Packaging plants that still stack cartons by hand need a palletizing robot arm, delivered on its own stand with a carton gripper. It takes closed cartons from a conveyor, which may slope, and builds pallets that stand on the floor round it. Finished stacks stay in place while the next pallet is filled, so a carton up to 400 mm high must pass over them. Some plants will fit grippers of their own.

The hall is dry, at 5 to 40 °C, with carton dust in the air. The arm works two shifts a day. Power and signals come from a separate control cabinet, and compressed air at 6 bar from the works' main. If power or air fails, neither arm nor carton may drop at once. We expect to build 400 a year.

| Need | Target or limit |
|---|---|
| Load at the tool face, gripper included | 140 kg |
| Greatest reach from the swing axis | 2,850 mm |
| Swing | 320° |
| Quarter turn at full load and reach | 1.5 s |
| Turning a carton | 180° either way |
| Conveyor slope | up to 8° |
| Carton at full swing speed | 400 × 300 mm, 20 kg, held with a factor of 2 |
| Lowest carton top | 350 mm above the floor, 1.25 to 1.75 m from the swing axis |
| Finished stack | 2,200 mm high |
| Placing repeatability | ±1 mm |
| Carton held after air fails | 5 s |
| Floor area under the stand | 1.7 × 1.1 m |
| Mass with stand and gripper | 2,000 kg |
| Tool face | ISO 9409-1-125-6-M10 |
| Safety | ISO 10218-1 |
| Works cost without cabinet | €40,000 |

---

**What the load does at full stretch**

The heaviest case is 140 kg at 2,850 mm. I allow 22 kg for the wrist's end, 130 kg for the forearm with its drives and 160 kg for the lower arm. At 140°/s the load is also thrown outward with 2.44² × 2.85 = 17 m/s².

**Keeping the elbow drive off the elbow**

A motor and reducer at the elbow would add 77 kg there. The shoulder would also carry the whole forearm's moment: load and wrist alone give 162 kg × 2.61 m, or 4,150 N m, and the rest brings it past 7,000. So both drives sit on the shoulder axis, one on each cheek of the turret. The left one turns a 330 mm crank, and a rear link passes its motion to the forearm's tail.

J2 then holds 292 kg × 1.08 m + 160 kg × 0.5 m, about 4,000 N m with the link's share. J3 holds 162 kg × 1.6 m + 130 kg × 0.4 m, about 3,100 N m.

The parallelogram must not fold flat, so the controller keeps J3 between 58° less and 49° more than J2. At 58° the crank's lever shrinks to 330 × cos 58° = 175 mm, and a peak of 12,200 N m puts 70 kN in the link. The overhung crank pin is weakest where it steps down to 50 mm, 22 mm from the link's middle, and sees 125 MPa there. It is of tempered 42CrMo4; with the notch of its 1 mm fillet the amplitude is 215 MPa, against 350 endured. A stub with a spherical roller bearing closes this force between crank and lower arm, so that it does not pass through both reducers.

**A flange that can follow a sloping conveyor**

Levelling rods would keep the flange horizontal without a motor, but could not tilt it to 8°. A driven pitch axis gives 10° either way, and a fifth axis turns the carton.

Wrist motors at the wrist would put 19 kg at 1.6 m. They go behind the elbow instead, and drive two concentric shafts through the forearm. J5's 39:1 reducer lies after its mitre gears, which therefore carry about 1,000 / 39 / 0.8 = 32 N m in starting.

**Five drives**

Stall torque × ratio × 0.8, capped by the reducer, gives the continuous torque.

- J1: 3,100 N m, peak 7,800. The load, arm and rotor come to about 2,000 kg·m², so it accelerates at 3.9 rad/s².
- J2: 4,400 N m against 4,000 held.
- J3: 3,850 N m against 3,100 held.
- J4: 780 N m, peak 1,950. A full load 0.42 m below the pitch axis needs 140 × 17 × 0.42 = 1,000 N m at full swing, so that speed is for part of the cycle only.
- J5: 330 N m, peak 1,000. A 140 kg load of 1.2 × 0.8 m has 24 kg·m² and reaches 420°/s in 0.18 s.

One arcminute at J1 is 0.83 mm at full reach, so all five reducers are cycloidal; a planetary box with three arcminutes would use up the ±1 mm. The brakes hold 35 N m × 185 = 6,500 N m at J2 and 5,600 at J3.

**Cables through the swing axis**

A motor on the swing axis would push the cables outside, where a 320° swing drags them round. J1's motor stands to one side instead. Its 26-tooth pinion drives a 100-tooth gear round a tube of 86 mm bore, which also brings the ratio to 137. The harness slides in a loop on an acetal plate below, rises through the tube and climbs inside the lower arm.

The plugs for J2 and J3 pass slots in the cheeks, so the harness is finished on the bench. The air hose and tool cable over the wrist wear first, and unplug at both ends. A rotary union round the flange keeps them from winding up.

**Iron below, aluminium ahead**

At 400 a year a sand-casting pattern pays for itself, while welded links would need jigs and stress relief each time. Base, turret, lower arm, crank, link and elbow are ductile iron. An aluminium lower arm with the same walls would be less than half as stiff.

The forearm is cast in A356, brought to T6 at the foundry, as every kilogram there loads J2 and J3. Just ahead of its root collar the tube is about 155 mm across with an 11 mm wall. Holding 162 kg at 1.375 m stresses it to 13 MPa, and J3's peak of 12,200 N m to about 62. Sand-cast A356-T6 endures only about 60 in alternating load, so the forearm's fatigue life must be worked out for the real cycle, and its wall thickened if that falls short. Cast links need draft, core openings and stock on machined faces; seats that share an axis are finished in one holding.

The cost aim also decides that J1 to J3 share one type of motor, and that J2 and J3 share the reducer's frame and the adapter.

**Why it stands 1.6 m up**

The gripper's face lies 88 mm below the flange. On the floor it would never rise past 720 + 1,080 + 128 + 278 − 220 − 88 = 1,898 mm, short of a finished stack. On 1,600 mm it reaches 3,351 mm at 1.25 m radius, and still comes down to 282 mm at 1.75 m. Another 70 mm of stand would lose the lowest layer.

A concrete block of this size would weigh 4.3 t. I weld a frame of sawn tube under a 30 mm plate, which is faced after welding. At full reach across the stand, the weight of arm and load is about enough to tip it over, so each foot takes four M20 anchors.

**Holding cartons from above**

Side clamps need gaps between cartons; suction does not. Three blocks carry 99 foam cells. A 400 × 300 carton covers 63, which hold 63 × 682 mm² × 0.06 N/mm² = 2,580 N. Each cell has a ball valve that shuts while it is uncovered, so twelve open cells cost their ejector 2.4 of its 65 l/min. The ejectors go on sucking without 24 V, and non-return valves keep the vacuum when air fails.

**Dust and grease**

Lip seals and O-rings close the joints. Spent grease leaves J1, J2 and J3 through plugs in base, lower arm and crank. The ejectors also draw in carton dust; they need filters ahead of them, which are not in the model yet.

**Building it**

The swing reducer, base and cable tube go onto the upturned turret, which is then turned over and bolted to the stand. J1's motor, the shoulder reducers, crank, lower arm and the other two large motors follow, then elbow, link, the elbow's gears and the forearm. The wrist is built on a bench and bolted on by eight screws. Gripper and harness come last.

**Check against the brief**

- Load 140 kg: not yet shown. J3 holds 3,100 of its 3,850 N m, but J2 4,000 of its 4,400 on estimated masses, so the links must be weighed and the sum repeated before release; the swing reducer's main bearing is still to be confirmed. The gripper holds less: all cells carry 45 kg at full swing, so heavier loads need slower moves or another gripper.
- Reach: met, 2,852 mm, but only with the flange about 500 mm above the stand's top.
- Swing: 360° now; J1's stop may take up to 40° of it, and that it needs no more is still to be shown.
- Quarter turn: about 1.3 s by calculation; to be tested.
- Carton turn: met, 360° either way.
- Slope: met, 10°, for a conveyor that slopes toward or away from the swing axis; missed for a slope across the arm, as the wrist has no roll axis. Can the buyer lay every sloping conveyor so that it points at the swing axis? If not, the gripper needs a joint that tilts it across the arm, which costs money and counts toward the 140 kg.
- Carton: met by calculation. With friction of 0.5, 20 kg keeps its factor of 2 up to 27 m/s². Full swing takes 17, and braking at 3.9 rad/s² brings it to 20; the controller must not let J1 brake harder with a light load. The outer rows of cells end only 1 mm inside the edges of a centred carton; without both rows, 49 cells still allow 20 m/s². To be tested on real board.
- Lowest carton top: met, 282 mm at the worst radius.
- Finished stack: met; a 400 mm carton clears it by 750 mm at 1.25 m.
- Repeatability: to be tested. About 2 arcminutes of play remain at J5.
- Power failure: the brakes hold 1.6 times J2's load and 1.8 times J3's, and the ejectors go on sucking; a stop from full speed is to be tested.
- Air failure: half the vacuum should last 10 s on a tight carton; to be tested.
- Floor area: met, 1,520 × 920 mm over the feet.
- Mass: 1,818 kg as estimated, only 9% under the limit; to be confirmed by weighing the first robot.
- Tool face: met. The rim is 160 mm across, so a gripper can centre in the recess, or on the rim if the rotary union, which covers it, is left off; a rim of 146 mm would suit a smaller rotary union, but fall 14 mm short of the standard and leave only the recess. The union round it needs a bore of 160 mm and has room for only 200 mm outside, beside the air manifold; it has still to be found and priced.
- ISO 10218-1: missed as long as J1 has no fixed stop, only tapped seats for one; the rest is to be assessed. After a control fault only the harness would end the swing, so a stop that leaves the 320° must be fitted before any robot is released; its place and strength have to be worked out for the loaded arm at full speed. The model has neither J1's stop nor a tilting joint at the gripper.
- Cost: not costed; castings, bought units and assembly have to be priced before release. Sand castings, shared drives and the tube stand serve it.
- Two shifts: wear to be tested.
- Hall at 5 to 40 °C: not shown; the drives' heat at 40 °C and the greases' drag at 5 °C are still to be worked out.

Weak spots that stay open: J5 turns with J4, and the controller must correct it. The inner shaft runs at 2,730 rpm with whirling estimated at 3,850, so it must be straight and balanced. The spur gears' flanks are not finished after hardening, so noise needs a test. The swing reducer's main bearing carries the whole overturning moment, and its supplier must confirm that.

design.py (build123d, millimetres) builds the pieces and their assembly, and ends with product, the parts list, where each made piece names the folder of its shop programs. Its other words: bodies: what moves as one, the first standing still; joins: how the copies of a body hold; joints: a tree, each at 0 in the pose drawn; loops: pins that close a linkage; couples: gears, screws, belts and cables; order: each copy with the way it comes from, and how far; show: about six seconds of the product at work; stands: false if it is held, hung or bolted down; mounted: what a wall, door or bench holds; yearly: how many are made in a year; spec: the ratings, loads, sizes and flows of such a product; drives: what moves each axis; tools: tool points with their payload; harnesses: wires and cables with their ends, holds and runs, cut to length. Part 1 of 5:

FILE: design.py
"""Five-axis palletizing robot, 140 kg at 2850 mm, on its pedestal, with a three-block vacuum gripper.

Each link has its own frame: x forward, y to the robot's left, z up, with the origin on the axis that carries it.
"""
import math
from bisect import bisect
from itertools import accumulate

from build123d import *


# ---- Axes: degrees; J2 from upright, forward positive; J3 from level, down positive
J2_OUT, J2_UP, ARM, CRANK, FORE, RISE, DROP = 240, 720, 1080, 330, 1600, 130, 220
J1, J2, J3, J5 = 0, -9, 10, 0
J1_RANGE, J2_RANGE, J3_RANGE, J4_TRIM, J5_RANGE = (-180, 180), (-55, 100), (-10, 102), 10, (-360, 360)

# ---- Shop practice
DRAFT, LEAD_IN, PLAY, PILOT_PLAY, TIGHT, SHIM, SQUEEZE, TOOLING_SINK = 1.2, 0.5, 0.06, 0.02, 0.02, 0.5, 0.2, 24
PITCH = {3: 0.5, 4: 0.7, 5: 0.8, 6: 1, 8: 1.25, 10: 1.5, 12: 1.75, 16: 2, 20: 2.5}
CLEARANCE = {3: 3.4, 4: 4.5, 5: 5.5, 6: 6.6, 8: 9, 10: 11, 12: 13.5, 16: 17.5, 20: 24}
COUNTERBORE = {5: (10, 6), 6: (11, 7), 8: (14, 9), 12: (20, 14), 16: (26, 17)}
HEAD = {3: (5.5, 2.5), 4: (7, 3), 5: (8.5, 4), 6: (10, 5), 8: (13, 6), 10: (16, 8), 12: (18, 10), 16: (24, 14), 20: (30, 17)}

# ---- Pedestal
STAND_L, STAND_W, STAND_H, STAND_TOP = 1400, 800, 1600, 30
TUBE, TUBE_WALL, TUBE_R, TOP_RAIL, MID_RAIL_Z, BEARER_X = 100, 8, 12, 80, 835, 230
FOOT, FOOT_T, ANCHOR_PCD = 220, 20, 240
LEG_X, LEG_Y, LEG = (STAND_L - TUBE) / 2, (STAND_W - TUBE) / 2, STAND_H - STAND_TOP - FOOT_T
DUCT, DUCT_AT = 76, (LEG_X - 4, LEG_Y - 4)
STAND_TOOLING = [(a * x, b * 250) for x in (60, 250) for a in (1, -1) for b in (1, -1)]  # under the base
GLIDE_D, GLIDE_T, GLIDE_PCD = 416, 5, 380  # the harness's coil slides on this plate as J1 turns

# ---- Base and J1
BASE_W, BASE_FOOT, BASE_H, DRUM_D, DRUM_BORE, WELL_D = 610, 35, 232, 500, 420, 456
BASE_BOLTS = [(a * x, b * y) for x, y in ((265, 190), (190, 265)) for a in (1, -1) for b in (1, -1)]
BASE_DOWELS = [(0, 278), (0, -278)]
BOX_X, BOX_W, BOX_H, WINDOW_W, WINDOW_H, PANEL_Z = -430, 300, 222, 248, 164, 114
DECK_UNDER, DECK, DECK_PAD, BASE_TOOLING = 165, 195, 344, 376
RIB_X, RIB_Y, HOIST_Z, SWING_STOP = 118, 268, (90, 170), [(258, 105), (258, -105)]
SWING_FLANGE, SWING_BODY, SWING_CARRIER, SWING_PILOT = 440, 380, 340, 160
SWING_CASE_PCD, SWING_CARRIER_PCD, SWING_BOLTS, SWING_FLANGE_T, SWING_SPIGOT = 412, 290, 12, 40, 25
PIPE_D, PIPE_BORE, PIPE_L, PIPE_FLANGE, PIPE_PCD, PIPE_SEAL_Z = 100, 86, 227, 130, 116, 14
SLEEVE_D, CENTRE_GEAR_Z, CENTRE_BEARING_Z = 120, 312, 341
# The pinion has a bearing of its own next to the teeth: of their 2330 N in starting, it takes 2900 N (C 29 kN) and the motor's shaft 560 N.
PINION_BEARING_Z, PINION_SEAT, PINION_WELL, PINION_CORE = 346, (344, 368), 93, 84
SWING_WAYS, SWING_OUTLET_ANGLE, SWING_OUTLET_Z = 140, -75, 179.5  # grease runs from the dome down through the reducer, and out through the deck

# ---- Turret
TURRET_Z, RIM_R, RIM_H, TURRET_R, TURRET_WALL = 280, 252, 42, 234, 36
FLOOR_Z, DOME_Z, HUB_Z, SILL_Z, SWING_MOTOR_Z, SWING_MOTOR_ANGLE = 352, 372, 380, 480, 470, 225
CHEEK_IN, CHEEK_OUT, CHEEK_R, CHEEK_BORE, CHEEK_PCD, CHEEK_TOP = 165, 240, 192, 264, 342, J2_UP + 191
CHEEK_BOLTS = [side + a for side in (90, 270) for a in range(-75, 76, 25)]
TURRET_SIDE = [(-270, 300), (215, 300), (348, 412, 150), (440, 604, 400), (440, 920, 200), (40, 920, 200), (40, 656, 100), (-66, 496, 120), (-150, 434, 80), (-270, 430)]
TURRET_WELL = [(-270, FLOOR_Z), (232, FLOOR_Z, 40), (322, 430, 120), (408, 610), (408, 960), (-270, 960)]
TURRET_PADS = [(250, 447, 92, 96), (130, 410, 74, 44)]
TURRET_PAD_HOLES = [(222, 418), (278, 418), (222, 476), (278, 476), (110, 410), (150, 410)]
CHEEK_RECESS, INDEX_PLATE, INDEX_SCREWS = (290, 3), (18, 46, 2), [(0, 14), (0, -14)]
CHEEK_PORT, CHEEK_SLOT = (140, 492), (56, 84, 26)  # the motors' plugs pass it ready wired
TURRET_DRAINS, TURRET_GREASE = [(224, 60), (224, -60)], [polar(150, angle) for angle in (160, 125, 90, 55, 20, -15, -50)]
TURRET_BRACKET = (44, -54)

# ---- Shoulder drives: z from the cheek's inner face, outward
RV_FLANGE, RV_OUTPUT, RV_PILOT, RV_BORE, RV_OUT, RV_SPIGOT, PILOT_H = 362, 290, 120, 216, 45, 48, 4
RV_PCD, RV_BOLTS, RV_THREAD, ADAPTER_T, ADAPTER_BOSS, ADAPTER_PCD = 180, 12, 25, 25, 7, 245
RV_WAYS, J2_OUTLET_ANGLE, J3_OUTLET_ANGLE = 84, -75, 15  # grease runs from the motor's side through the reducer, and out through lower arm or crank
HUB_Y = CHEEK_IN - RV_OUT

# ---- Motors: flange, over the corners, pilot, bolt circle, bolt, shaft, its length, stator, brake, encoder cap
MOTORS = {"Main": (174, 232, 114.3, 200, 12, 35, 79, 140, 52, 48), "Wrist": (130, 166, 110, 145, 8, 24, 55, 92, 44, 36)}
PLUGS = {"Main power": (44, 32, 58, 40), "Power": (28, 26, 42, 23), "Encoder": (18, 18, 32, 12)}  # across, height of the bend, length of the arm, thread
KEYS = {"Main": (10, 8, 56, 5), "Wrist": (8, 7, 32, 4), "Centre": (12, 8, 24, 4), "Bevel": (5, 5, 14, 3)}  # DIN 6885 A: width, height, length, seat depth

# ---- Lower arm: side outline (x, z, radius) and half widths (z, right, left, radius)
ARM_SIDE = [(164, -171, 160), (186, 300, 2400), (184, 750, 1000), (64, 1168, 82), (-102, 1168, 80), (-56, 860, 1400), (42, 480, 600), (-171, 62, 180), (-171, -171, 166)]
ARM_WIDTHS = [(-300, 116, 141, 0), (230, 116, 141, 600), (570, 120, 120, 900), (850, 156, 156, 500), (1300, 156, 156, 0)]
ARM_WALL, ARM_FLAT, ARM_BEVEL, FORK_IN, FORK_OUT, NOTCH_Z = 16, 55, 6, 114, 160, 225
LEG_RIGHT, LEG_LEFT, LEG_FACE = -82, 19, 49
LEG_BOSS, LEG_BOSS_D = 9, 180  # the boss inside the left leg, which gives the crank's bearing its full seat
# A cross wall under the fork keeps the box square while J1 twists it. Core, harness and clamp pass its window
CROSS_WALL_Z, CROSS_WINDOW, CROSS_WINDOW_X = 838, (108, 88, 24), 72
ARM_HOLES, ARM_TOOLING = [(0, 920), (80, 920)], [(70, -115), (-70, -115)]
# Two lined clamps hold the harness clear of the cored walls. Their carriers go in with it, and are screwed to pads at the arm's open ends
CARRIER, CARRIER_SCREWS, CARRIER_REACH, CARRIER_PADS = (190, 60, 8), [(0, 15), (0, -15)], 166, [(140, -30, 90, 1), (120, 0, 865, -1)]

# ---- Crank, rear link and pivots
CRANK_IN, CRANK_FACE, CRANK_PARTING, CRANK_R, EYE_R, STUB_BEARING, STUB_SEAT, STUB_THREAD, CRANK_TOOLING = 55, 88, 80, 150, 55, LEG_FACE, 18, 30, 240
STUB_SHOULDER = 92  # against the inner ring of the stub's bearing
EYE_IN, LEVER_OUT, CRANK_LUG = 25, 116, (44, 14, -18)  # the lug on the rim: width, height, angle
LINK_Y, LINK_EYE, LINK_T, LINK_WEB, LINK_BOW, LINK_W, LINK_KNEE = 122, 64, 50, 16, 118, 92, 135
LINK_EYES = {"Crank": (0, EYE_R), "Tail": (ARM, 50)}  # place and radius
LINK_HOLES = [(-LINK_BOW, 215), (-LINK_BOW, ARM - 215)]
# The link pulls with 18 kN at most in holding, and swings from +70 to -34 kN in the hardest start and stop: then 160 MPa in tail and crank.
# The overhung crank pin has 112 MPa in its seat and 125 at its shoulder, whose fillet sees an amplitude of 215 MPa and endures 350.
PINS = {"Crank": ("32010", 60, 94, 80), "Tail": ("32008", 50, 80, 66)}  # bearings, seat, flange, bolt circle
PIN_FLANGE_T, PIN_FILLET, SPACER, GREASE_WAY = 8, 1, 4, 3
CAP_D, CAP_T, CAP_PCD, JOURNAL_D, LINK_CAP_D, LINK_CAP_T = 150, 10, 116, 75, 96, 12

# ---- Elbow housing and forearm
LUG_IN, LUG_OUT, LUG_R, LUG_BORE, LUG_CAP, TAIL_IN, TAIL_WEB, TAIL_OUT, TAIL_R = 43, 110, 62, 85, 60, 40, 92, 180, 44
LUG_CUP = 75  # the bearing's cup stands here, so that its cone turns 2 clear of the seal
GEARCASE_X, GEARCASE_FRONT, GEARCASE_W, GEARCASE_H, GEAR_ROOM = -85, -10, 336, 138, 150
ROOT_X, ROOT_D, ROOT_T, ROOT_PCD, ROOT_BOLTS, ROOT_PILOT, ROOT_TOOLING = 70, 224, 25, 200, 12, 148, (0, 60, 120, 180)
SLEEVE_FLANGE, SLEEVE_T, SLEEVE_PCD, FLANGE_DOWEL = 178, 12, 162, (10, 12)
TIP_X, TIP_D, TIP_PCD, TIP_BOLTS, TIP_PILOT, TIP_RECESS, NECK_FLANGE = 1410, 148, 128, 8, 96, 11, 16
# The foundry delivers the aluminium castings in temper T6. The flanges' screws are tightened to 40 kN, twice what J3's peak adds, and their washers press with 183 MPa.
FLANGE_WASHER = (10.5, 20, 2)
# x, half width, underside, top, fullness above and below
FOREARM_ROWS = [(90, 79, -79, 79, 2, 2), (400, 75, -75, 75, 2, 2), (750, 72, -72, 72, 2, 2), (1020, 70, -70, 70, 2, 2), (1100, 69, -69, 80, 2.5, 2),
                (1200, 67, -64, 108, 4, 2.3), (1330, 65, -60, 108, 4, 2.3), (1392, 62, -60, 66, 2.2, 2.1)]
FOREARM_WALL, BOSS_X, BOSS_Y, BOSS_Z = 11, (330, 680, 1000), 26, 82
MAST_X, MAST_Z = 1290, 112
OUTLET_AT, OUTLET_AIR, OUTLET_SOCKET = (25, 96), (-15, -27), (17, -27)  # the arm's harness ends here, ahead and to the right of the last bosses
GUSSET, GUSSET_T, ROOT_COLLAR = [(0, 60), (290, 60), (290, 73), (0, 100)], 12, 176
SEAT_R, SEAT_CUT, SEAT_GAP = 151, (125, 10), 41  # the arc that is faced for the root's screws: radius, width and depth, degrees left for the gusset
RIDGE = [(1150, 45, -44), (1345, 57, -52), (1390, 50, -50)]  # x, y and z of the two ridges under the hump
GUARD_HOLES = [(-165, 35), (-125, 35)]
GUARD_SCREWS, TAIL_HOLES, ELBOW_BRACKET, ELBOW_CLIP = [(-40, 112), (-40, 156)], (-150, -222), (22, 96), (-15, -BOSS_Y)

# ---- Stops: buffers that touch one degree beyond the controller's limits, and have 20 of stroke before iron meets iron
# They bound J2 forward, J3 upward and J3 against J2 both ways; so the arm falls back onto the crank, and the crank onto its post.
BUFFER_D, BUFFER_H, BUFFER_STUD, OVERRUN, FOLD_RANGE = 80, 40, 20, 1, (-58, 49)
ARM_STRIKE, SILL_BUFFERS, CRANK_STRIKE, TAIL_STRIKE = (178, 135), (-74, 8), (-250, 88, 55), (-185, 72, -42.5)
POST_AT = (J2_OUT - polar(CRANK, J3_RANGE[0] - OVERRUN)[0], 62)
POST_H, POST_D = round(J2_UP + polar(CRANK, J3_RANGE[0] - OVERRUN)[1]) - EYE_R - BUFFER_H - HUB_Z, 50

# ---- Mastering: a pin passes through reamed holes across J1 to J4 when the axis is at 0; at J5 a gauge spans two holes at 180
ZERO_PIN, ZERO = 6, {"J1": (-243, 0), "J2": polar(185, 77.5), "J3": (-185, 0), "J4": (0, 48.5), "J5": 11.25}

# ---- Wrist drive: module and teeth; places along a shaft count from the apex of its bevel gears
SWING_GEARS, ELBOW_GEARS, SIDE_GEARS = (2.5, 26, 100), {"J4": (2, 30, 70), "J5": (2, 42, 58)}, (2, 27, 28)
# J5's reduction lies behind its mitres, which carry 11 N m, and 32 in starting: with a load factor of 1.65, 435 MPa at the roots (600 endured) and 1245 on the flanks (1500).
# Spur meshes have 0.08 of play, shimmed mitres 0.06, sliding splines 0.04 and clamped hubs none: 2 arcmin at the flange.
BACKLASH, SPLINE_PLAY, GEAR_COLLAR, GEAR_WASHER_T, DRAW, HUB_RELIEF = 0.02, 0.02, 23, 4.5, 0.3, 8
# The long shafts ride on short teeth, as in a gear coupling: they take 4 mrad of tilt, of which the forearm's sag asks 1.3 and the shaft's run-out 0.5.
SLIDE_TEETH, SLIDE_PLAY = 10, 0.04
QUILL_SPLINE, SPINDLE_SPLINE, HUB_SPLINE = (1, 37), (0.8, 19), (0.5, 32)
BEVELS = {"Pitch": (2.5, 30, 12, 40, 38, 55.5), "Flange": (2, 24, 10, 17, 17, 37.5)}  # module, teeth, face, bore, front, back
RATIOS = {"J1": 35.61, "J2": 185, "J3": 161, "J4": 70, "J5": 39}
SWING_CENTRES, MOTOR_Y = (m * (a + b) / 2 for m, a, b in (SWING_GEARS, ELBOW_GEARS["J4"]))
IDLER_Z = -SIDE_GEARS[0] * (SIDE_GEARS[1] + SIDE_GEARS[2]) / 2
CROSS_Z = 2 * IDLER_Z
REAR_APEX, SPINDLE_NOSE, QUILL_NOSE, QUILL_SEATS, QUILL_END, SPINDLE_END = -89, 17, 38, (56, 148), 230, 270
CIRCLIPS = {12: (11.5, 1, 1.8), 17: (16.2, 1, 2.3), 40: (37.5, 1.75, 4.4), 55: (52, 2, 5)}  # DIN 471: groove, thickness, width
QUILL_SEAL_Z, QUILL_STOP, SPINDLE_SEAT, SPINDLE_STOP, SPINDLE_TIP, FLOAT, GUIDE_COLLAR = 172, 183.5, 213, 232.5, SPINDLE_NOSE + DRAW, 1, (34.8, 12)
COUPLINGS = {"Outer": (50, 3, QUILL_STOP, 65), "Inner": (32, 2, SPINDLE_STOP, 55)}  # tube, its wall, the sleeve's mouth, its length to the weld
SPIGOT_L, HONED = 30, 0.4  # the sleeves' spigots, and how much the tubes' ends are honed out for them; the inner shaft runs at 2730 rpm, and would whirl at 3850
TRUNNION_SEAT, TRUNNION_PCD, TRUNNION_END = 56, 67, 84

# ---- Wrist
NECK_D, NECK_COLLAR, BARREL_D, BARREL_BORE, BARREL_LEFT, BARREL_RIGHT = 104, 107, 132, 84, 56, -58
PITCH_D, PITCH_SPIGOT, PITCH_CARRIER, PITCH_CASE_PCD, PITCH_PCD = 180, 150, 140, 166, 112
PITCH_BOLTS = [side + a for side in (90, 270) for a in range(-50, 51, 25)]
PITCH_DOWELS, DOWEL_D, DOWEL_SEAT, IDLER_FOOT, IDLER_HEAD = (20, 160, 200, 340), 6, 10, 16, 7
ROLL_BOLTS = [side + 22.5 * k for side in (0, 180) for k in range(-3, 4)]
RING_IN, RING_OUT, RING_BLACK, COVER_T = 59, 84, 26, 14
CASE_IN, CASE_FLOOR, CASE_OUT, CASE_R, CASE_POCKET, LID_T, SOLE_Z = -66, -84, -108, 54, 41, 10, -160
LID_SCREWS = [(side * x, z) for x, z in ((34, 34), (47.5, -55), (38, -141)) for side in (1, -1)]
LID_DOWELS, LID_DOWEL_SEAT = [(48.5, -25), (-48.5, -85)], 15
ROLL_D, ROLL_SPIGOT, ROLL_CASE_PCD, ROLL_PCD, ROLL_PILOT = 172, 110, 156, 100, 60
LID_CLIP, STAY_SCREWS, STAY_T = (22, -45), [(30, -125), (-30, -125)], 1.5
FLANGE_D, FLANGE_T, TOOL_PCD, TOOL_PILOT = 160, 20, 125, 80  # rim, holes and recess to ISO 9409-1-125-6-M10

# ---- Gripper
# Air and signals cross J5 in a rotary union that lies round the flange, so that no hose winds up
UNION_D, UNION_HUB, UNION_SPLIT, UNION_H, UNION_PCD, UNION_BLOCK, UNION_PORTS, UNION_SCREW_X = 200, 172, 18, 38, 176, (26, 50), (12, -131), 34
PLATE_L, PLATE_W, PLATE_T, BEAM_L, BEAM_W, BEAM_T, BEAM_Y = 210, 380, 12, 436, 40, 20, 170
BLOCK_W, BLOCK_H, BLOCK_L, BLOCK_PITCH, END_T, FOAM_T = 112, 44, 460, 158, 10, 12
BLOCK_PORTS = [(x, z) for x in (-48, 48) for z in (-13, 13)]
BLOCK_SCREW_X, BEAM_SCREW_X, EJECTOR_X, EJECTOR_Y, GAUGE_X, VALVE_X = 48, 80, 20, 211, 28, 28
MANIFOLD, MANIFOLD_AT, MANIFOLD_PORTS, MANIFOLD_SCREWS = (72, 24, 20), (66, 110), (-24, 0, 24), (-12, 12)
SUCTION_HOLES = [(x, y) for x in (-30, 0, 30) for y in range(-200, 201, 40)]
# Each cell has a ball valve that shuts while the cell is uncovered. Twelve such cells lose 2.4 l/min of their ejector's 65, and without air half the vacuum lasts 10 s on a tight carton
# At 0.6 bar of vacuum all 99 cells hold 4000 N, and the 63 under a carton of 400 x 300 hold 2580 N.
# With friction 0.5 and a factor of 2 that is 45 and 29 kg at the full swing (17 m/s2 sideways), or 120 and 80 kg at 3 m/s2; the robot's 140 kg is its flange's rating.
FOAM_CELL, BLOCK_FLOOR = (22, 32, 5), 4

# ---- Connector plate, seen from behind
PANEL_W, PANEL_H, PANEL_T, GASKET_T = 284, 200, 4, 2
RAIL_W, RAIL_T, RAIL_L, RAIL_Y, RAIL_SCREWS = 80, 12, 228, -74, (-30, 30)
PANEL_SCREWS = [(x, y) for x in (-133, 0, 133) for y in (-91, 91)]
# Heavy-duty housings of sizes 24B and 16B: place, length of the cut-out, pitch of the screws, length of the body, height of the hood, its gland
SOCKETS = {"Power": ((-52, -38), 112, 130, 120, 76, 42), "Signal": ((-62, 38), 82, 103, 93, 58, 34)}
BATTERY_AT, AIR_AT, EARTH_AT, BOARD_AT = (62, 34), (70, -52), (36, -56), (62, 30)
EARTH_BAR, EARTH_BAR_AT, EARTH_BAR_SCREWS, EARTH_TERMINALS = (96, 12, 10), (-58, 0), [(-42, 0), (42, 0)], range(-30, 31, 10)
BOARD_W, BOARD_H, BOARD_HOLES = 100, 84, [(x, y) for x in (-45, 45) for y in (-37, 37)]
CLAMPS = {"Trunk": (40, 58, 56), "Branch": (23, 38, 34)}  # bore, screw spacing, height

# ---- Bought bearings and seals: bore, outside, width
BEARINGS = {"61824": (120, 150, 16), "WS22216": (80, 140, 40), "32012": (60, 95, 23), "6011": (55, 90, 18), "32010": (50, 80, 20), "32008": (40, 68, 19), "6208": (40, 80, 18),
            "6010": (50, 80, 16), "30203": (17, 40, 13.25), "NKIA5903": (17, 30, 18), "6903": (17, 30, 7), "6301": (12, 37, 12)}
TAPERED = {"32012": (23, 17.5), "32010": (20, 15.5), "32008": (19, 14.5), "30203": (12, 11)}  # ISO 355: the widths of cone and cup
HOUSING_FITS = {"WS22216": 0.02, "6011": 0.03, "6208": 0.02, "6903": 0.01, "NKIA5903": -0.01}  # H7 for outer rings that slide home, M6 for the needle bearing's
SEALS = {100: (100, 120, 12), 75: (75, 100, 10), 60: (60, 85, 8), 55: (55, 72, 8), 50: (50, 72, 8), 40: (40, 80, 7), 17: (17, 30, 7)}  # DIN 3760
LIP_RAMP, RING_RAMP, CUP_RAMP = (4.4, 5), 1.2, 0.6  # lead-ins: a shaft's into a lip, off its diameter and long; a bore's at 30 degrees for an O-ring or a cup, off its radius
O_RINGS, LID_CORD = {382: 3, 224: 3, 204: 3, 200: 4, 150: 3, 145: 3, 130: 4, 126: 3, 116: 3, 95: 3, 52: 2}, 1.5
LID_GROOVE = (2, (1 - SQUEEZE) * LID_CORD)

BASE = Pos(0, 0, STAND_H) * Rot(0, 0, 180)
TURRET = BASE * Rot(0, 0, J1)
SHOULDER = TURRET * Pos(J2_OUT, 0, J2_UP)
LOWER = SHOULDER * Rot(0, J2, 0)
LEVER = SHOULDER * Rot(0, J3, 0)
LINK = LEVER * Pos(-CRANK, LINK_Y, 0) * Rot(0, J2 - J3, 0)
ELBOW = LOWER * Pos(0, 0, ARM) * Rot(0, J3 - J2, 0)
FOREARM = ELBOW * Pos(0, 0, RISE)
NECK = FOREARM * Pos(FORE, 0, 0)
WRIST = NECK * Rot(0, -J3, 0)
TOOL = WRIST * Pos(0, 0, -DROP) * Rot(0, 0, J5)


# ======== Faces and features ========
FEATURES = []  # the machined features of the pieces built so far, for their programs


def facing(normal, x, y, z):
    return Plane((x, y, z), x_dir=(0, 1, 0) if normal[0] else (1, 0, 0), z_dir=normal)


def top(z, x=0, y=0):
    return facing((0, 0, 1), x, y, z)


def under(z, x=0, y=0):
    return facing((0, 0, -1), x, y, z)


def left(y, x=0, z=0):
    return facing((0, 1, 0), x, y, z)


def right(y, x=0, z=0):
    return facing((0, -1, 0), x, y, z)


def flank(side, y, x=0, z=0):
    return facing((0, side, 0), x, side * y, z)


def front(x, y=0, z=0):
    return facing((1, 0, 0), x, y, z)


def rear(x, y=0, z=0):
    return facing((-1, 0, 0), x, y, z)


def polar(r, angle):
    return r * math.cos(math.radians(angle)), r * math.sin(math.radians(angle))


def radial(r, angle, z):
    """The face at this angle on a drum about z."""
    return Plane(Rot(0, 0, angle) * front(r, 0, z).location)


def spots(face, points):
    return [Plane(face.from_local_coords((x, y, 0)), face.x_dir, face.z_dir) for x, y in points]


def ring(face, pcd, holes, first=0):
    """A bolt circle on a face: so many holes evenly spaced, or at the angles listed."""
    angles = [first + 360 * k / holes for k in range(holes)] if isinstance(holes, int) else holes
    return spots(face, [polar(pcd / 2, a) for a in angles])


def outline(corners, on=Plane.XY):
    """A sketch through corners (x, y) or (x, y, radius)."""
    points, turns, edges = [Vector(c[0], c[1]) for c in corners], [], []
    for k, (corner, p) in enumerate(zip(corners, points)):
        a, b = (points[k - 1] - p).normalized(), (points[(k + 1) % len(points)] - p).normalized()
        if len(corner) > 2 and corner[2]:
            r, half = corner[2], math.acos(a.dot(b)) / 2
            turns.append((p + a * (r / math.tan(half)), p + (a + b).normalized() * (r / math.sin(half) - r), p + b * (r / math.tan(half))))
        else:
            turns.append((p,))
    for turn, following in zip(turns, turns[1:] + turns[:1]):
        if len(turn) == 3:
            edges.append(Edge.make_three_point_arc(*turn))
        if (following[0] - turn[-1]).length > 1e-5:
            edges.append(Edge.make_line(turn[-1], following[0]))
    face = Face(Wire(edges))
    return on * (face if face.normal_at().Z > 0 else -face)


def inward(corners, by):
    """The corners of an anticlockwise outline, moved in by so much."""
    points, out = [Vector(c[0], c[1]) for c in corners], []
    for k, (corner, p) in enumerate(zip(corners, points)):
        a, b = (p - points[k - 1]).normalized(), (points[(k + 1) % len(points)] - p).normalized()
        q = p + Vector(0, 0, 1).cross(a + b) * (by / (1 + a.dot(b)))
        out.append((q.X, q.Y, corner[2] - math.copysign(1, a.cross(b).Z) * by if len(corner) > 2 and corner[2] else 0))
    return out


def oblong(w, h, r=0, x=0, y=0):
    return [(x + a * w / 2, y + b * h / 2, r) for a, b in ((-1, -1), (1, -1), (1, 1), (-1, 1))]


def disc(d, on):
    return Face(Wire.make_circle(d / 2, on))


def spun(corners, on=Plane.XY):
    """A half section (r, z) revolved about the face's normal."""
    return on * Solid.revolve(outline(corners, Plane.XZ), 360, Axis.Z)


def tapered(sketch, amount, draft=DRAFT):
    """An extrusion with draft."""
    with BuildPart() as body:
        extrude(sketch if amount > 0 else -sketch, abs(amount), taper=draft)
    return body.part


def stepped(z, steps):
    """The corners of steps (diameter, up to z), or of cones (diameter, up to z, diameter there)."""
    corners = []
    for d, end, *cone in steps:
        corners += [(d / 2, z), ((cone[0] if cone else d) / 2, end)]
        z = end
    return list(dict.fromkeys(corners))


def broken(corners, edge, sharp=()):
    """Chamfers the square outer corners of a half section that runs anticlockwise."""
    out = []
    for k, corner in enumerate(corners):
        p = Vector(*corner)
        a, b = Vector(*corners[k - 1]) - p, Vector(*corners[(k + 1) % len(corners)]) - p
        if edge and p.X and b.cross(a).Z > 0 and not a.dot(b) and min(a.length, b.length) > 2.2 * edge and p.Y not in sharp:
            out += [tuple(p + v.normalized() * edge)[:2] for v in (a, b)]
        else:
            out.append(corner)
    return out


def turned(z, outside, inside=(), edge=LEAD_IN, sharp=(), mouth=0, fillets=None):
    """A turned body from z upward. Outside and inside are steps; mouth is the diameter of a cone that leads into the bore; fillets are radii at corners (r, z)."""
    section, fillets = broken(stepped(z, outside) + stepped(z, inside or [(0, outside[-1][1])])[::-1], edge, sharp), fillets or {}
    if mouth:
        section[-2:] = [(inside[0][0] / 2, z + (mouth - inside[0][0]) / 2), (mouth / 2, z)]
    FEATURES.append(dict(kind="turned", section=section, fillets=fillets))
    revolve(outline([(*corner, fillets.get(corner, 0)) for corner in section], Plane.XZ), Axis.Z)


def sink(faces, wall):
    """Cuts a round hole at each face; wall is (radius, depth) from the mouth inward."""
    corners = [(0, -wall[0][1]), *((r, -depth) for r, depth in wall)]
    tool = spun(corners + [(0, corners[-1][1])] * bool(wall[-1][0]))
    add([face * tool for face in faces], mode=Mode.SUBTRACT, clean=False)


def point(d, angle=140):
    return d / 2 / math.tan(math.radians(angle / 2))


def drilled(faces, d, depth, head=None, countersink=0, reamed=False, blind=False, angle=140):
    FEATURES.append(dict(kind="drilled", faces=faces, d=d, depth=depth, head=head, countersink=countersink, reamed=reamed, blind=blind))
    mouth = [(d / 2, -1)]
    if head:
        mouth = [(head[0] / 2, -1), (head[0] / 2, head[1]), (d / 2, head[1])]
    if countersink:
        mouth = [(countersink / 2 + 0.1, -0.1), (d / 2, (countersink - d) / 2)]
    core, floor = d - 0.3 * reamed, depth + 2 * reamed
    bottom = [(core / 2, floor)] * reamed + [(0, floor + point(core, angle))]
    sink(faces, mouth + ([(d / 2, floor), *bottom] if blind else [(d / 2, depth + 1)]))


def tapped(faces, m, depth, through=0):
    """Threads of that depth. A blind hole is drilled three pitches deeper; through is the length of one that comes out."""
    FEATURES.append(dict(kind="tapped", faces=faces, m=m, depth=depth, through=through))
    core, floor = m - PITCH[m], through + 1 if through else depth + 3 * PITCH[m]
    rest = [(m / 2, depth), (core / 2, depth), (core / 2, floor)] + [(0, floor + point(core))] * (not through)
    sink(faces, [(m / 2, -1)] + ([(m / 2, floor)] if through == depth else rest))


def bored(face, *steps, lead=1):
    """A stepped bore (diameter, depth) with a lead-in at its mouth."""
    FEATURES.append(dict(kind="bored", faces=[face], steps=steps, lead=lead))
    wall = stepped(lead, steps)
    sink([face], [(wall[0][0] + lead + 0.1, -0.1)] + wall)


def ramp(face, d, by):
    """A lead-in of 30 degrees to a bore that begins at this face."""
    FEATURES.append(dict(kind="ramp", faces=[face], d=d, by=by))
    sink([face], [(d / 2 + by, 0), (d / 2 - 0.1, (by + 0.1) * math.sqrt(3))])


def grease_outlet(mouth, length, floor, depth):
    """A way for spent grease: down from a pilot's floor, and across to a plug of M16."""
    tapped([mouth], 16, 20)
    drilled([mouth], 16 - PITCH[16], length + 4, blind=True, angle=118)
    drilled([floor], 12, depth, blind=True)


def keyseat(d, z, key):
    width, _, length, depth = KEYS[key]
    FEATURES.append(dict(kind="keyseat", d=d, z=z, width=width, length=length, depth=depth))
    extrude(outline(oblong(width, length, width / 2), front(d / 2 - depth, 0, z)), depth + 1, mode=Mode.SUBTRACT)


def keyway(d, z0, z1, key):
    width, height, _, depth = KEYS[key]
    reach = d / 2 - depth + height + 0.3
    FEATURES.append(dict(kind="keyway", width=width, reach=reach, span=(z0, z1)))
    extrude(outline(oblong(reach, width, 0, reach / 2), top(z0)), z1 - z0, mode=Mode.SUBTRACT)


def gap_flank(module, count, heights=(0, 0.1, 0.36, 1.25, 2.3)):
    """(radius, half angle) of a hobbed tooth gap from root to tip: 20 degree involute over a rounded root."""
    pitch_r, nose, slope = module * count / 2, module / 4, math.radians(20)
    root = pitch_r - 1.25 * module
    land = module * (math.pi / 4 + BACKLASH / 2 - 1.25 * math.tan(slope)) - nose * math.tan(math.radians(35))
    hob = [(land + nose * math.sin(math.radians(a)), root + nose * (1 - math.cos(math.radians(a)))) for a in range(0, 71, 5)]
    hob += [(hob[-1][0] + k * module / 40 * math.tan(slope), hob[-1][1] + k * module / 40) for k in range(1, 100)]
    rows = []
    for r in (root + h * module for h in heights):
        rolls = [(u, v, way * math.sqrt(max(r * r - v * v, 0))) for u, v in hob if v <= r + 1e-9 for way in (1, -1)]
        rows.append((r, math.degrees(max(math.atan(s / v) - (s - u) / pitch_r for u, v, s in rolls))))
    return rows


def toothed(module, count, z0, z1):
    """Spur teeth, with a gap on +x."""
    FEATURES.append(dict(kind="teeth", module=module, count=count, span=(z0, z1)))
    a, b = ([Vector(*polar(r, side * angle), z0) for r, angle in gap_flank(module, count)] for side in (1, -1))
    edges = [Edge.make_three_point_arc(*p[k:k + 3]) for p in (a, b) for k in (0, 2)]
    edges += [Edge.make_line(a[0], b[0]), Edge.make_three_point_arc(a[4], (a[4].X + module / 2, 0, z0), b[4])]
    gap = Solid.extrude(Face(Wire(edges)), (0, 0, z1 - z0))
    add([Rot(0, 0, 360 * k / count) * gap for k in range(count)], mode=Mode.SUBTRACT, clean=False)


def spline_bore(module, count, play):
    """The broached outline that fits on the flanks of a hobbed spline."""
    side = [(r, angle - math.degrees(play / 2 / r)) for r, angle in gap_flank(module, count, (0.5, 1, 1.6, 2.36))]
    gap = [(r, -angle) for r, angle in side[::-1]] + side
    return [polar(r, angle + 360 * k / count) for k in range(count) for r, angle in gap]


def splined(spline, z0, z1, play=SPLINE_PLAY):
    FEATURES.append(dict(kind="spline", outline=spline_bore(*spline, play), span=(z0, z1)))
    extrude(outline(spline_bore(*spline, play), top(z0)), z1 - z0, mode=Mode.SUBTRACT, clean=False)


def o_ring_groove(face, bore):
    cord = O_RINGS[bore]
    add(spun(oblong(1.3 * cord, 2 * (1 - SQUEEZE) * cord, 0, (bore + cord) / 2), face), mode=Mode.SUBTRACT)


def grooved(root, z, width):
    """A groove round a turned body, with its middle at z."""
    FEATURES.append(dict(kind="groove", root=root, z=z, width=width))
    add(spun(oblong(6, width, 0, root / 2 + 3, z)), mode=Mode.SUBTRACT)


def o_ring_seat(bore, housing, z):
    """The groove in a spigot for an O-ring that seals it in a housing of this diameter."""
    grooved(housing - 2 * (1 - SQUEEZE) * O_RINGS[bore], z, O_RINGS[bore] + 0.6)


def circlip_z(shaft, face, side):
    """The middle of a circlip's groove on that side of the face which it holds."""
    return face + side * (CIRCLIPS[shaft][1] + 0.1) / 2


def circlip_groove(shaft, face, side):
    grooved(CIRCLIPS[shaft][0], circlip_z(shaft, face, side), CIRCLIPS[shaft][1] + 0.1)


def seal_line(room):
    return inward(room, -1.9)


def lid_groove(room):
    """The groove in a lid's underside for an O-ring that lies round this room."""
    width, depth = LID_GROOVE
    extrude(outline(inward(seal_line(room), -width / 2)) - outline(inward(seal_line(room), width / 2)), depth, mode=Mode.SUBTRACT)


def section(x, half, below, above, full_above, full_below):
    """A forearm section: two superellipse halves that lean in from the parting by the draft."""
    edges = []
    for high, power in ((above, full_above), (below, full_below)):
        lean, turns = math.tan(math.radians(DRAFT)) * abs(high), [k * math.pi / 400 for k in range(401)]
        rise = [abs(math.sin(t)) ** (2 / power) if 0 < k < 400 else 0 for k, t in enumerate(turns)]
        fine = [Vector(x, (half - lean * r) * math.copysign(abs(math.cos(t)) ** (2 / power), math.cos(t)), high * r) for t, r in zip(turns, rise)]
        run = [0, *accumulate((b - a).length for a, b in zip(fine, fine[1:]))]
        marks = [(bisect(run, s := run[-1] * k / 12) - 1, s) for k in range(1, 12)]
        points = [fine[0], *(fine[i] + (fine[i + 1] - fine[i]) * ((s - run[i]) / (run[i + 1] - run[i])) for i, s in marks), fine[-1]]
        ways = [Vector(0, -lean, way * high).normalized() * (run[-1] / 12) for way in (1, -1)]
        edges.append(Edge.make_spline(points, ways, parameters=list(range(13)), scale=False))
    return Wire(edges)


def even(rows, count=44):
    """Rows at even steps along x, on curves through the given ones that never overshoot."""
    rates = [[(v - u) / (b[0] - a[0]) for u, v in zip(a, b)] for a, b in zip(rows, rows[1:])]
    slopes = [rates[0], *([2 * p * q / (p + q) if p * q > 0 else 0 for p, q in zip(a, b)] for a, b in zip(rates, rates[1:])), rates[-1]]
    for i in range(count):
        x = rows[0][0] + (rows[-1][0] - rows[0][0]) * i / (count - 1)
        k = min(bisect([row[0] for row in rows], x), len(rows) - 1) - 1
        h = rows[k + 1][0] - rows[k][0]
        t = (x - rows[k][0]) / h
        yield [(1 + 2 * t) * (1 - t) ** 2 * a + t * (1 - t) ** 2 * h * p + t * t * (3 - 2 * t) * b + t * t * (t - 1) * h * q for a, b, p, q in zip(rows[k], rows[k + 1], slopes[k], slopes[k + 1])]


def creases(part, keep):
    """The sharp edges of a part whose middle passes the test."""
    sides = {}
    for face in part.faces():
        for edge in face.edges():
            sides.setdefault(edge, []).append(face)
    return [e for e, f in sides.items() if len(f) == 2 and keep(e @ 0.5) and f[0].normal_at(e @ 0.5).dot(f[1].normal_at(e @ 0.5)) < 0.9]


# ======== Castings: the outside and the room within, with stock on the machined faces; then the machining ========
PANEL = Plane((BOX_X, 0, PANEL_Z), x_dir=(0, -1, 0), z_dir=(-1, 0, 0))
SWING_SEAT = Plane((*polar(SWING_CENTRES, SWING_MOTOR_ANGLE), SWING_MOTOR_Z), x_dir=(*polar(1, SWING_MOTOR_ANGLE), 0), z_dir=(0, 0, 1))
BRACKET_HOLES = [(-15, -22), (15, -22)]
TURRET_FOOT, INDEX_SEAT = top(HUB_Z, *TURRET_BRACKET), right(-CHEEK_OUT, J2_OUT + CHEEK_PCD / 2, J2_UP)
ELBOW_FOOT = Plane((GEARCASE_X, *ELBOW_BRACKET), x_dir=(0, 0, 1), z_dir=(-1, 0, 0))
SILL_SEATS = [Plane(Pos(J2_OUT, 0, J2_UP) * Rot(0, J2_RANGE[1] + OVERRUN, 0) * Pos(ARM_STRIKE[0], y, ARM_STRIKE[1]) * Rot(0, -87.5, 0) * Pos(0, 0, -BUFFER_H)) for y in SILL_BUFFERS]
CRANK_STOP = Rot(0, FOLD_RANGE[1] + OVERRUN, 0) * Pos(CRANK_STRIKE[0], 0, CRANK_STRIKE[2] + BUFFER_H)
ARM_SEATS = [Plane(CRANK_STOP * under(0, 0, CRANK_STRIKE[1]).location), Plane(Pos(0, 0, ARM) * Rot(0, FOLD_RANGE[0] - OVERRUN, 0) * Pos(*TAIL_STRIKE) * Pos(0, 0, -BUFFER_H))]
CARRIER_SEATS = [Plane((x, y, z), x_dir=(0, 0, reach), z_dir=(-1, 0, 0)) for x, y, z, reach in CARRIER_PADS]
STOP_LEDGE = [(-44, 0, 4), (50, 0), (50, 55), (10, 55), (-44, 20, 10)]


def seat_for(name):
    """The diameter and depth of the seat for a bearing's outer ring: a light press fit, unless it has a fit of its own."""
    return BEARINGS[name][1] + HOUSING_FITS.get(name, -TIGHT), BEARINGS[name][2]


def clamp_holes(face, size):
    return spots(face, [(0, side * CLAMPS[size][1] / 2) for side in (1, -1)])


def base_outside(stock=0):
    half, waist = BASE_W / 2, BASE_W / 2 - 12
    quarter = [(waist, 110, 60), (half, 150, 40), (half, half, 70), (150, half, 40), (110, waist, 60)]
    foot = [(x * c - y * s, x * s + y * c, r) for c, s in ((1, 0), (0, 1), (-1, 0), (0, -1)) for x, y, r in quarter]
    with BuildPart() as base:
        add(spun([(0, 0), (DRUM_D / 2 + 6, 0), (DRUM_D / 2, BASE_H, 10), (0, BASE_H)]))
        blocks = [(foot, BASE_FOOT - 3), (oblong(140, 280, 24, 214), BASE_H - 14), (oblong(300, BOX_W + 8, 14, BOX_X + 154), BOX_H)]
        blocks += [(oblong(72, 2 * RIB_Y, 20, x), BASE_H - 14) for x in (-RIB_X, RIB_X)] + [(oblong(44, 44, 12, ZERO["J1"][0]), BASE_H - 2)]
        for corners, height in blocks:
            block = tapered(outline(corners), height)
            add(block.fillet(7, block.edges().group_by(Axis.Z)[-1]))
        for angle in range(45, 360, 90):
            rib = tapered(outline(oblong(150, 36, 12, 300)), 200) & Solid.extrude(outline([(220, 0), (380, 0), (380, 30), (240, 195), (220, 195)], right(30)), (0, -60, 0))
            add(Rot(0, 0, angle) * rib)
        add([tapered(disc(52, top(BASE_FOOT - 6, x, y)), 6 + stock, 10) for x, y in BASE_BOLTS])
        extrude(outline(oblong(PANEL_W, PANEL_H, 10), PANEL.offset(stock)), -20 - stock)
        add(spun([(0, DECK + stock), (DECK_PAD / 2 - 0.75 * stock, DECK + stock), (DECK_PAD / 2 + 3, DECK - 4), (WELL_D / 2 - 2, DECK - 4, 6), (WELL_D / 2, BASE_H + 2), (0, BASE_H + 2)]), mode=Mode.SUBTRACT)
        if stock:
            extrude(base.faces().sort_by(Axis.Z)[0], stock)
    return base.part


def base_room(stock=0):
    with BuildPart() as room:
        add(spun([(0, -20), (DRUM_BORE / 2 + 4, -20), (DRUM_BORE / 2, DECK_UNDER + 3, 16), (DECK_PAD / 2 - 8, DECK_UNDER + 3), (DECK_PAD / 2 - 8, DECK_UNDER - stock), (0, DECK_UNDER - stock)]))
        extrude(outline(oblong(WINDOW_W, WINDOW_H, 16), PANEL.offset(20)), -170)
        extrude(outline(oblong(WINDOW_W - 8, 180, 14, 0, 70), front(BOX_X + 60)), 240)
        extrude(outline(oblong(220, 180, 14, 0, 70), front(160)), 96)
    return room.part


BASE_PLUGS = ring(under(DECK_UNDER + 3), BASE_TOOLING, 4, 45)  # tooling holes
J1_OUTLET = radial(DRUM_D / 2 + 1.5, SWING_OUTLET_ANGLE, SWING_OUTLET_Z)


def make_base():
    with BuildPart() as base:
        add(base_outside())
        add(base_room(), mode=Mode.SUBTRACT)
        bored(top(DECK), (SWING_PILOT, PILOT_H + 1), (PIPE_D, DECK - DECK_UNDER + 1))
        bored(under(DECK_UNDER), (PIPE_D, 6), lead=2)
        drilled(ring(top(DECK), SWING_CARRIER_PCD, SWING_BOLTS), CLEARANCE[16], DECK - DECK_UNDER)
        drilled(spots(top(BASE_FOOT), BASE_BOLTS), CLEARANCE[20], BASE_FOOT)
        tapped(BASE_PLUGS, 8, 12, through=23)
        grease_outlet(J1_OUTLET, (DRUM_D - SWING_WAYS) / 2, top(DECK - PILOT_H - 1, *polar(SWING_WAYS / 2, SWING_OUTLET_ANGLE)), DECK - PILOT_H - 1 - SWING_OUTLET_Z)
        drilled([flank(side, DRUM_D / 2 + 1, 0, DECK + 1.5) for side in (1, -1)], 10, 32)  # the well drains outward
        extrude(outline(oblong(100, 20, 0, BOX_X + 30)), 3, mode=Mode.SUBTRACT)  # weep groove
        drilled(spots(under(0), BASE_DOWELS), 12, BASE_FOOT - 3, reamed=True)
        tapped(ring(under(DECK_UNDER), PIPE_PCD, 4, 45), 6, 14)
        ribs = [flank(side, RIB_Y - z * math.tan(math.radians(DRAFT)), x, z) for side in (1, -1) for x in (-RIB_X, RIB_X) for z in HOIST_Z]
        tapped(ribs, 20, 32)  # for hoist rings or fork pockets
        tapped(spots(top(BASE_H - 14), SWING_STOP), 16, 28)  # for J1's fixed stop to ISO 10218-1, which every robot needs and which is still to be designed
        drilled([top(BASE_H, *ZERO["J1"])], ZERO_PIN, 10, reamed=True, blind=True)
        tapped(spots(PANEL, PANEL_SCREWS), 6, 12)
    return base.part


def turret_outside(stock=0):
    with BuildPart() as turret:
        add([tapered(outline(TURRET_SIDE, right(0)), side * (TURRET_R + 10)) for side in (1, -1)])
        extrude(outline([(-TURRET_R, -TURRET_R, TURRET_R), (460, -TURRET_R), (460, TURRET_R), (-TURRET_R, TURRET_R, TURRET_R)]), 1000, mode=Mode.INTERSECT)
        fillet(creases(turret.part, lambda p: p.Z > 310), 12)
        add(spun([(0, -stock), (RIM_R, -stock), (RIM_R, RIM_H - 4, 10), (TURRET_R - 16, RIM_H + 10), (0, RIM_H + 10)], top(TURRET_Z)))
        for side in (1, -1):
            add(spun([(0, -40), (CHEEK_R + 1, -40), (CHEEK_R, -3), (CHEEK_R - 3 - stock, stock), (0, stock)], flank(side, CHEEK_OUT, J2_OUT, J2_UP)))
            add([tapered(outline(oblong(w, h, 12), flank(side, TURRET_R - 3, x, z)), CHEEK_OUT - TURRET_R + 3, 15) for x, z, w, h in TURRET_PADS])
        half = [(CHEEK_OUT + stock, 0), (CHEEK_OUT + stock, CHEEK_TOP + 0.6 * stock), (CHEEK_IN - 10, CHEEK_TOP + 1.2 * stock)]
        extrude(outline(half + [(-y, z) for y, z in half[::-1]], front(0)), 500, both=True, mode=Mode.INTERSECT)  # flats on rim and cheeks to stand on
        extrude(outline(oblong(176, 176, 22), SWING_SEAT.offset(stock)), -34 - stock)
        extrude(disc(136, SWING_SEAT.offset(-20)), -90)
    return turret.part


def turret_room(stock=0):
    inner, cheek = TURRET_R - TURRET_WALL, CHEEK_IN + 4
    with BuildPart() as room:
        extrude(outline(TURRET_WELL, right(0)), TURRET_R, both=True)
        half = [(-inner, inner, inner), (300, inner, 30), (340, cheek, 20), (480, cheek)]
        extrude(outline(half + [(x, -y, *r) for x, y, *r in half[::-1]]), 1000, mode=Mode.INTERSECT)
        extrude(outline(oblong(2 * cheek, 470, 16, 0, SILL_Z + 235), front(300)), 170)
        add(spun([(0, 0), (inner + 14, 0), (inner + 4, DOME_Z - FLOOR_Z + 10), (0, DOME_Z - FLOOR_Z + 10)], top(FLOOR_Z - 10)), mode=Mode.SUBTRACT)
        extrude(disc(134, top(HUB_Z + stock)), -20, mode=Mode.SUBTRACT)
        extrude(disc(POST_D + 10, top(HUB_Z + stock, *POST_AT)), -20, mode=Mode.SUBTRACT)
        ledge = outline(oblong(BUFFER_D + 8, SILL_BUFFERS[1] - SILL_BUFFERS[0] + BUFFER_D + 8, 20, 0, (SILL_BUFFERS[1] - SILL_BUFFERS[0]) / 2), SILL_SEATS[0])
        extrude(ledge, BUFFER_H)
        extrude(ledge, -42, mode=Mode.SUBTRACT)
        extrude(outline(oblong(60, 44, 8, 0, -18), TURRET_FOOT.offset(stock)), -20, mode=Mode.SUBTRACT)
        extrude(outline(oblong(190, 190, 30), SWING_SEAT.offset(-3)), 60)
        extrude(outline(oblong(176, 176, 22), SWING_SEAT.offset(stock)), -34 - stock, mode=Mode.SUBTRACT)
        extrude(disc(136, SWING_SEAT.offset(-20)), -90, mode=Mode.SUBTRACT)
        for side in (1, -1):
            add(spun([(0, -stock), (RV_FLANGE / 2, -stock), (RV_FLANGE / 2, 4), (CHEEK_R + 7, 4), (CHEEK_R + 7, 70), (0, 70)], flank(side, CHEEK_IN, J2_OUT, J2_UP)), mode=Mode.SUBTRACT)
    return room.part


def turret_gear_room(stock=0):
    with BuildPart() as room:
        add(spun([(0, TURRET_Z - 20), (SWING_BODY / 2 - 3, TURRET_Z - 20), (SWING_BODY / 2 - 3, CENTRE_BEARING_Z + 3, 8), (90, CENTRE_BEARING_Z + 3), (90, CENTRE_BEARING_Z - stock), (0, CENTRE_BEARING_Z - stock)]))
        extrude(disc(PINION_WELL + 17, SWING_SEAT.offset(CENTRE_BEARING_Z - SWING_MOTOR_Z)), 10, mode=Mode.SUBTRACT)
        add(spun([(0, CENTRE_GEAR_Z - 4 - SWING_MOTOR_Z), (PINION_CORE / 2, CENTRE_GEAR_Z - 4 - SWING_MOTOR_Z, 4), (PINION_CORE / 2, 10), (0, 10)], SWING_SEAT))
    return room.part

def make_turret():
    with BuildPart() as turret:
        add(turret_outside())
        add([turret_room(), turret_gear_room()], mode=Mode.SUBTRACT)
        bored(under(TURRET_Z), (SWING_BODY, SWING_SPIGOT + 1))
        bored(under(CENTRE_BEARING_Z), seat_for("61824"), (138, 19))
        tapped(ring(under(TURRET_Z), SWING_CASE_PCD, SWING_BOLTS), 16, 29)
        bored(top(HUB_Z), SEALS[100][1:], (PIPE_D + 6, 21))
        bored(SWING_SEAT, (MOTORS["Main"][2], 7), (PINION_WELL, SWING_MOTOR_Z - PINION_SEAT[1]), (seat_for("6011")[0], SWING_MOTOR_Z - PINION_SEAT[0]))
        ramp(SWING_SEAT.offset(PINION_SEAT[1] - SWING_MOTOR_Z), seat_for("6011")[0], RING_RAMP)
        tapped(ring(SWING_SEAT, MOTORS["Main"][3], 4, 45), 12, 21)
        tapped(spots(TURRET_FOOT, BRACKET_HOLES), 6, 12)
        tapped(spots(top(DOME_Z), TURRET_GREASE), 8, 12, through=28)
        tapped(SILL_SEATS, 12, BUFFER_STUD + 3)
        tapped([top(HUB_Z, *POST_AT)], 16, BUFFER_STUD + 4)
        behind = lambda r, z: [Plane(Rot(0, 0, angle) * rear(-r, 0, z).location) for angle in (10, -10)]
        tapped(behind(RIM_R, TURRET_Z + 16), 12, 18)  # for the dog of a J1 stop
        tapped([*behind(TURRET_R, 395), *(front(436, side * 202, J2_UP - 12) for side in (1, -1))], 16, 24)  # for hoist rings
        drilled([under(TURRET_Z, *ZERO["J1"])], ZERO_PIN, RIM_H + 2, reamed=True)
        drilled(spots(under(TURRET_Z), TURRET_DRAINS), 8, FLOOR_Z - TURRET_Z + 4)
        for side in (1, -1):
            cheek = flank(side, CHEEK_OUT, J2_OUT, J2_UP)
            bored(cheek, CHEEK_RECESS, (CHEEK_BORE, CHEEK_OUT - CHEEK_IN + 1))
            x, z = ZERO["J3" if side > 0 else "J2"]
            drilled([flank(side, CHEEK_OUT, J2_OUT + x, J2_UP + z)], ZERO_PIN, CHEEK_OUT - CHEEK_IN - 4, reamed=True)
            drilled(ring(cheek, CHEEK_PCD, CHEEK_BOLTS), CLEARANCE[12], CHEEK_OUT - CHEEK_IN, head=COUNTERBORE[12])
            tapped([flank(side, CHEEK_OUT, x, z) for x, z in TURRET_PAD_HOLES], 8, 16, through=TURRET_WALL + 9)
            extrude(outline(oblong(*CHEEK_SLOT), flank(side, TURRET_R + 1, *CHEEK_PORT)), -TURRET_WALL - 2, mode=Mode.SUBTRACT)
        tapped(spots(INDEX_SEAT, INDEX_SCREWS), 4, 8)
    return turret.part


def arm_body(inset=0):
    """The lower arm's side outline, with a flat band in the middle and bevels toward both sides."""
    with BuildPart() as body:
        for side in (1, -1):
            add(tapered(outline(inward(ARM_SIDE, inset), right(0)), side * ARM_FLAT))
            add(tapered(outline(inward(ARM_SIDE, inset + ARM_FLAT * math.tan(math.radians(DRAFT))), right(-side * ARM_FLAT)), side * (170 - ARM_FLAT), ARM_BEVEL))
        widths = [(-row[1], row[0], row[3]) for row in ARM_WIDTHS[::-1]] + [(row[2], row[0], row[3]) for row in ARM_WIDTHS]
        extrude(outline(inward(widths, inset), front(-300)), 600, mode=Mode.INTERSECT)
    return body.part


def lower_arm_outside(stock=0):
    with BuildPart() as arm:
        add(arm_body())
        fillet(creases(arm.part, lambda p: abs(p.Y) > 100), 12)
        extrude(outline([(LEG_FACE - 3, -300), (200, -300), (200, NOTCH_Z + 20), (LEG_FACE - 3, NOTCH_Z - 20, 50)], front(-300)), 600, mode=Mode.SUBTRACT)
        add([CRANK_STOP * tapered(outline(STOP_LEDGE, right(0)), width) for width in (10, -CRANK_STRIKE[1] - BUFFER_D / 2)])
        extrude(CRANK_STOP * outline(oblong(115, 65, 0, -12.5, -32.5), right(LEG_FACE - 3)), -150, mode=Mode.SUBTRACT)
        add(tapered(disc(RV_OUTPUT + 6, right(8 - HUB_Y)), 8 + stock, 15))
        add(tapered(disc(160, left(LEG_FACE - 8)), 8 + stock, 15))
        add([tapered(disc(CAP_D + 5, flank(side, FORK_IN - 10, 0, ARM)), FORK_OUT - FORK_IN + 10 + stock, 2) for side in (1, -1)])
    return arm.part


def lower_arm_room():
    with BuildPart() as room:
        add(arm_body(ARM_WALL))
        legs = [(LEG_RIGHT, -200), (LEG_LEFT, -200), (LEG_LEFT, NOTCH_Z - 6, 60), (190, NOTCH_Z + 38), (190, 800), (FORK_IN, 920), (FORK_IN, 1000), (-FORK_IN, 1000), (-FORK_IN, 920), (-190, 800), (-190, 560), (LEG_RIGHT, 140, 100)]
        extrude(outline(legs, front(-300)), 600, mode=Mode.INTERSECT)
        extrude(outline([(230, -45), (100, -45), (-60, 130), (-230, 130), (-230, -220), (230, -220)], right(LEG_LEFT)), LEG_LEFT - LEG_RIGHT)
        throat = [(FORK_IN, ARM + 130), (FORK_IN, 985, 20), (62, 960, 20), (52, 895, 14)]
        extrude(outline(throat + [(-y, *rest) for y, *rest in throat[::-1]], front(-130)), 350)
        extrude(outline(oblong(2 * FORK_IN, 282, 24, 0, 979), front(-130)), 160)
        extrude(CRANK_STOP * outline(STOP_LEDGE, right(LEG_FACE - 10)), -100, mode=Mode.SUBTRACT)
        extrude(outline(oblong(BUFFER_D + 2, 130, 12, 0, 24), ARM_SEATS[1]), -36, mode=Mode.SUBTRACT)
        for seat in CARRIER_SEATS:
            extrude(outline(oblong(26, CARRIER[1], 8), seat), -40, mode=Mode.SUBTRACT)
        extrude(outline(oblong(400, 400), top(CROSS_WALL_Z)) - outline(oblong(*CROSS_WINDOW, CROSS_WINDOW_X), top(CROSS_WALL_Z)), -ARM_WALL, mode=Mode.SUBTRACT)
        add(tapered(disc(LEG_BOSS_D, right(LEG_LEFT)), LEG_LEFT - LEG_BOSS, 15), mode=Mode.SUBTRACT)
    return room.part


J2_OUTLET = left(LEG_RIGHT, *polar(RV_WAYS / 2, J2_OUTLET_ANGLE))


def make_lower_arm():
    with BuildPart() as arm:
        add(lower_arm_outside())
        add(lower_arm_room(), mode=Mode.SUBTRACT, clean=False)
        bored(right(-HUB_Y), (RV_PILOT, PILOT_H + 1))
        tapped(ring(right(-HUB_Y), RV_PCD, RV_BOLTS), 16, RV_THREAD)
        tapped([J2_OUTLET], 16, 20, through=HUB_Y + LEG_RIGHT - PILOT_H - 1)
        for mouth in (left(LEG_FACE), right(LEG_BOSS)):
            bored(mouth, (seat_for("WS22216")[0], LEG_FACE - LEG_BOSS + 1), lead=2)
        tapped(ARM_SEATS, 12, BUFFER_STUD + 3)
        tapped([face for seat in CARRIER_SEATS for face in spots(seat, CARRIER_SCREWS)], 6, 14)
        drilled([right(-ARM_WIDTHS[0][1], *ZERO["J2"])], ZERO_PIN, 10, reamed=True, blind=True)
        drilled([right(-HUB_Y, x, z) for x, z in ARM_TOOLING], 16, HUB_Y + LEG_RIGHT)  # tooling holes
        drilled([left(LEG_FACE - 3, x, z) for x, z in ARM_TOOLING], 8, LEG_FACE - 3 - LEG_LEFT)
        for side in (1, -1):
            ear = flank(side, FORK_OUT, 0, ARM)
            bored(ear, (JOURNAL_D, FORK_OUT - FORK_IN + 1))
            tapped(ring(ear, CAP_PCD, 6), 8, 18)
            tapped([flank(side, ARM_WIDTHS[-1][1], x, z) for x, z in ARM_HOLES], 8, 16, through=45)
    return arm.part


def crank_outside(stock=0):
    with BuildPart() as crank:
        hub = [(0, CRANK_IN - stock), (56, CRANK_IN - stock), (60, 80, 6), (126, 80, 6), (130, CRANK_IN + 2), (CRANK_R - 0.5, CRANK_IN + 2, 5), (CRANK_R, CRANK_PARTING), (CRANK_R - 1.2, HUB_Y + stock), (0, HUB_Y + stock)]
        add(spun(hub, left(0)))
        lug = outline(oblong(2 * CRANK_LUG[1], CRANK_LUG[0], 4, CRANK_R), right(CRANK_PARTING).rotated((0, -CRANK_LUG[2], 0)))
        add([tapered(lug, width, 3) for width in (14, -32)])
        lever = outline([(-110, 84), (-210, 54, 200), (-CRANK - 47, 47, 47), (-CRANK - 47, -47, 47), (-210, -54, 200), (-110, -84), (-140, -30), (-140, 30)], right(CRANK_PARTING))
        plan = [(-100, CRANK_IN + 4), (-100, LEVER_OUT), (-236, LEVER_OUT, 40), (-272, CRANK_FACE - 3, 20), (-400, CRANK_FACE - 3), (-400, EYE_IN + 4), (-285, EYE_IN + 4, 40), (-225, CRANK_IN + 4, 60)]
        add([tapered(lever, side * 60, 3) & Solid.extrude(outline(plan, top(-100)), (0, 0, 200)) for side in (1, -1)])
        add(spun([(0, EYE_IN - stock), (EYE_R - 1.2, EYE_IN - stock), (EYE_R, CRANK_PARTING), (EYE_R - 0.5, CRANK_FACE + stock), (0, CRANK_FACE + stock)], left(0, -CRANK)))
    return crank.part


J3_OUTLET = Plane(Rot(0, -J3_OUTLET_ANGLE, 0) * front(CRANK_R - 0.5, HUB_Y - 22).location)


def make_crank():
    with BuildPart() as crank:
        add(crank_outside())
        bored(left(HUB_Y), (RV_PILOT, PILOT_H + 1))
        tapped(ring(left(HUB_Y), RV_PCD, RV_BOLTS), 16, RV_THREAD)
        drilled(ring(left(HUB_Y), CRANK_TOOLING, 4, 45), 8, 43, countersink=TOOLING_SINK)  # tooling holes
        bored(right(CRANK_IN), (BEARINGS["WS22216"][0], STUB_SEAT))
        drilled([left(HUB_Y - PILOT_H - 1)], CLEARANCE[16], HUB_Y - PILOT_H - CRANK_IN - STUB_SEAT, head=COUNTERBORE[16])
        drilled([left(LEVER_OUT, *ZERO["J3"])], ZERO_PIN, 10, reamed=True, blind=True)
        grease_outlet(J3_OUTLET, CRANK_R - RV_WAYS / 2, left(HUB_Y - PILOT_H - 1, *polar(RV_WAYS / 2, J3_OUTLET_ANGLE)), 17)
        bored(right(EYE_IN, -CRANK), (PINS["Crank"][1], CRANK_FACE - EYE_IN + 1))
        tapped(ring(right(EYE_IN, -CRANK), PINS["Crank"][3], 4, 45), 6, 14)
    return crank.part
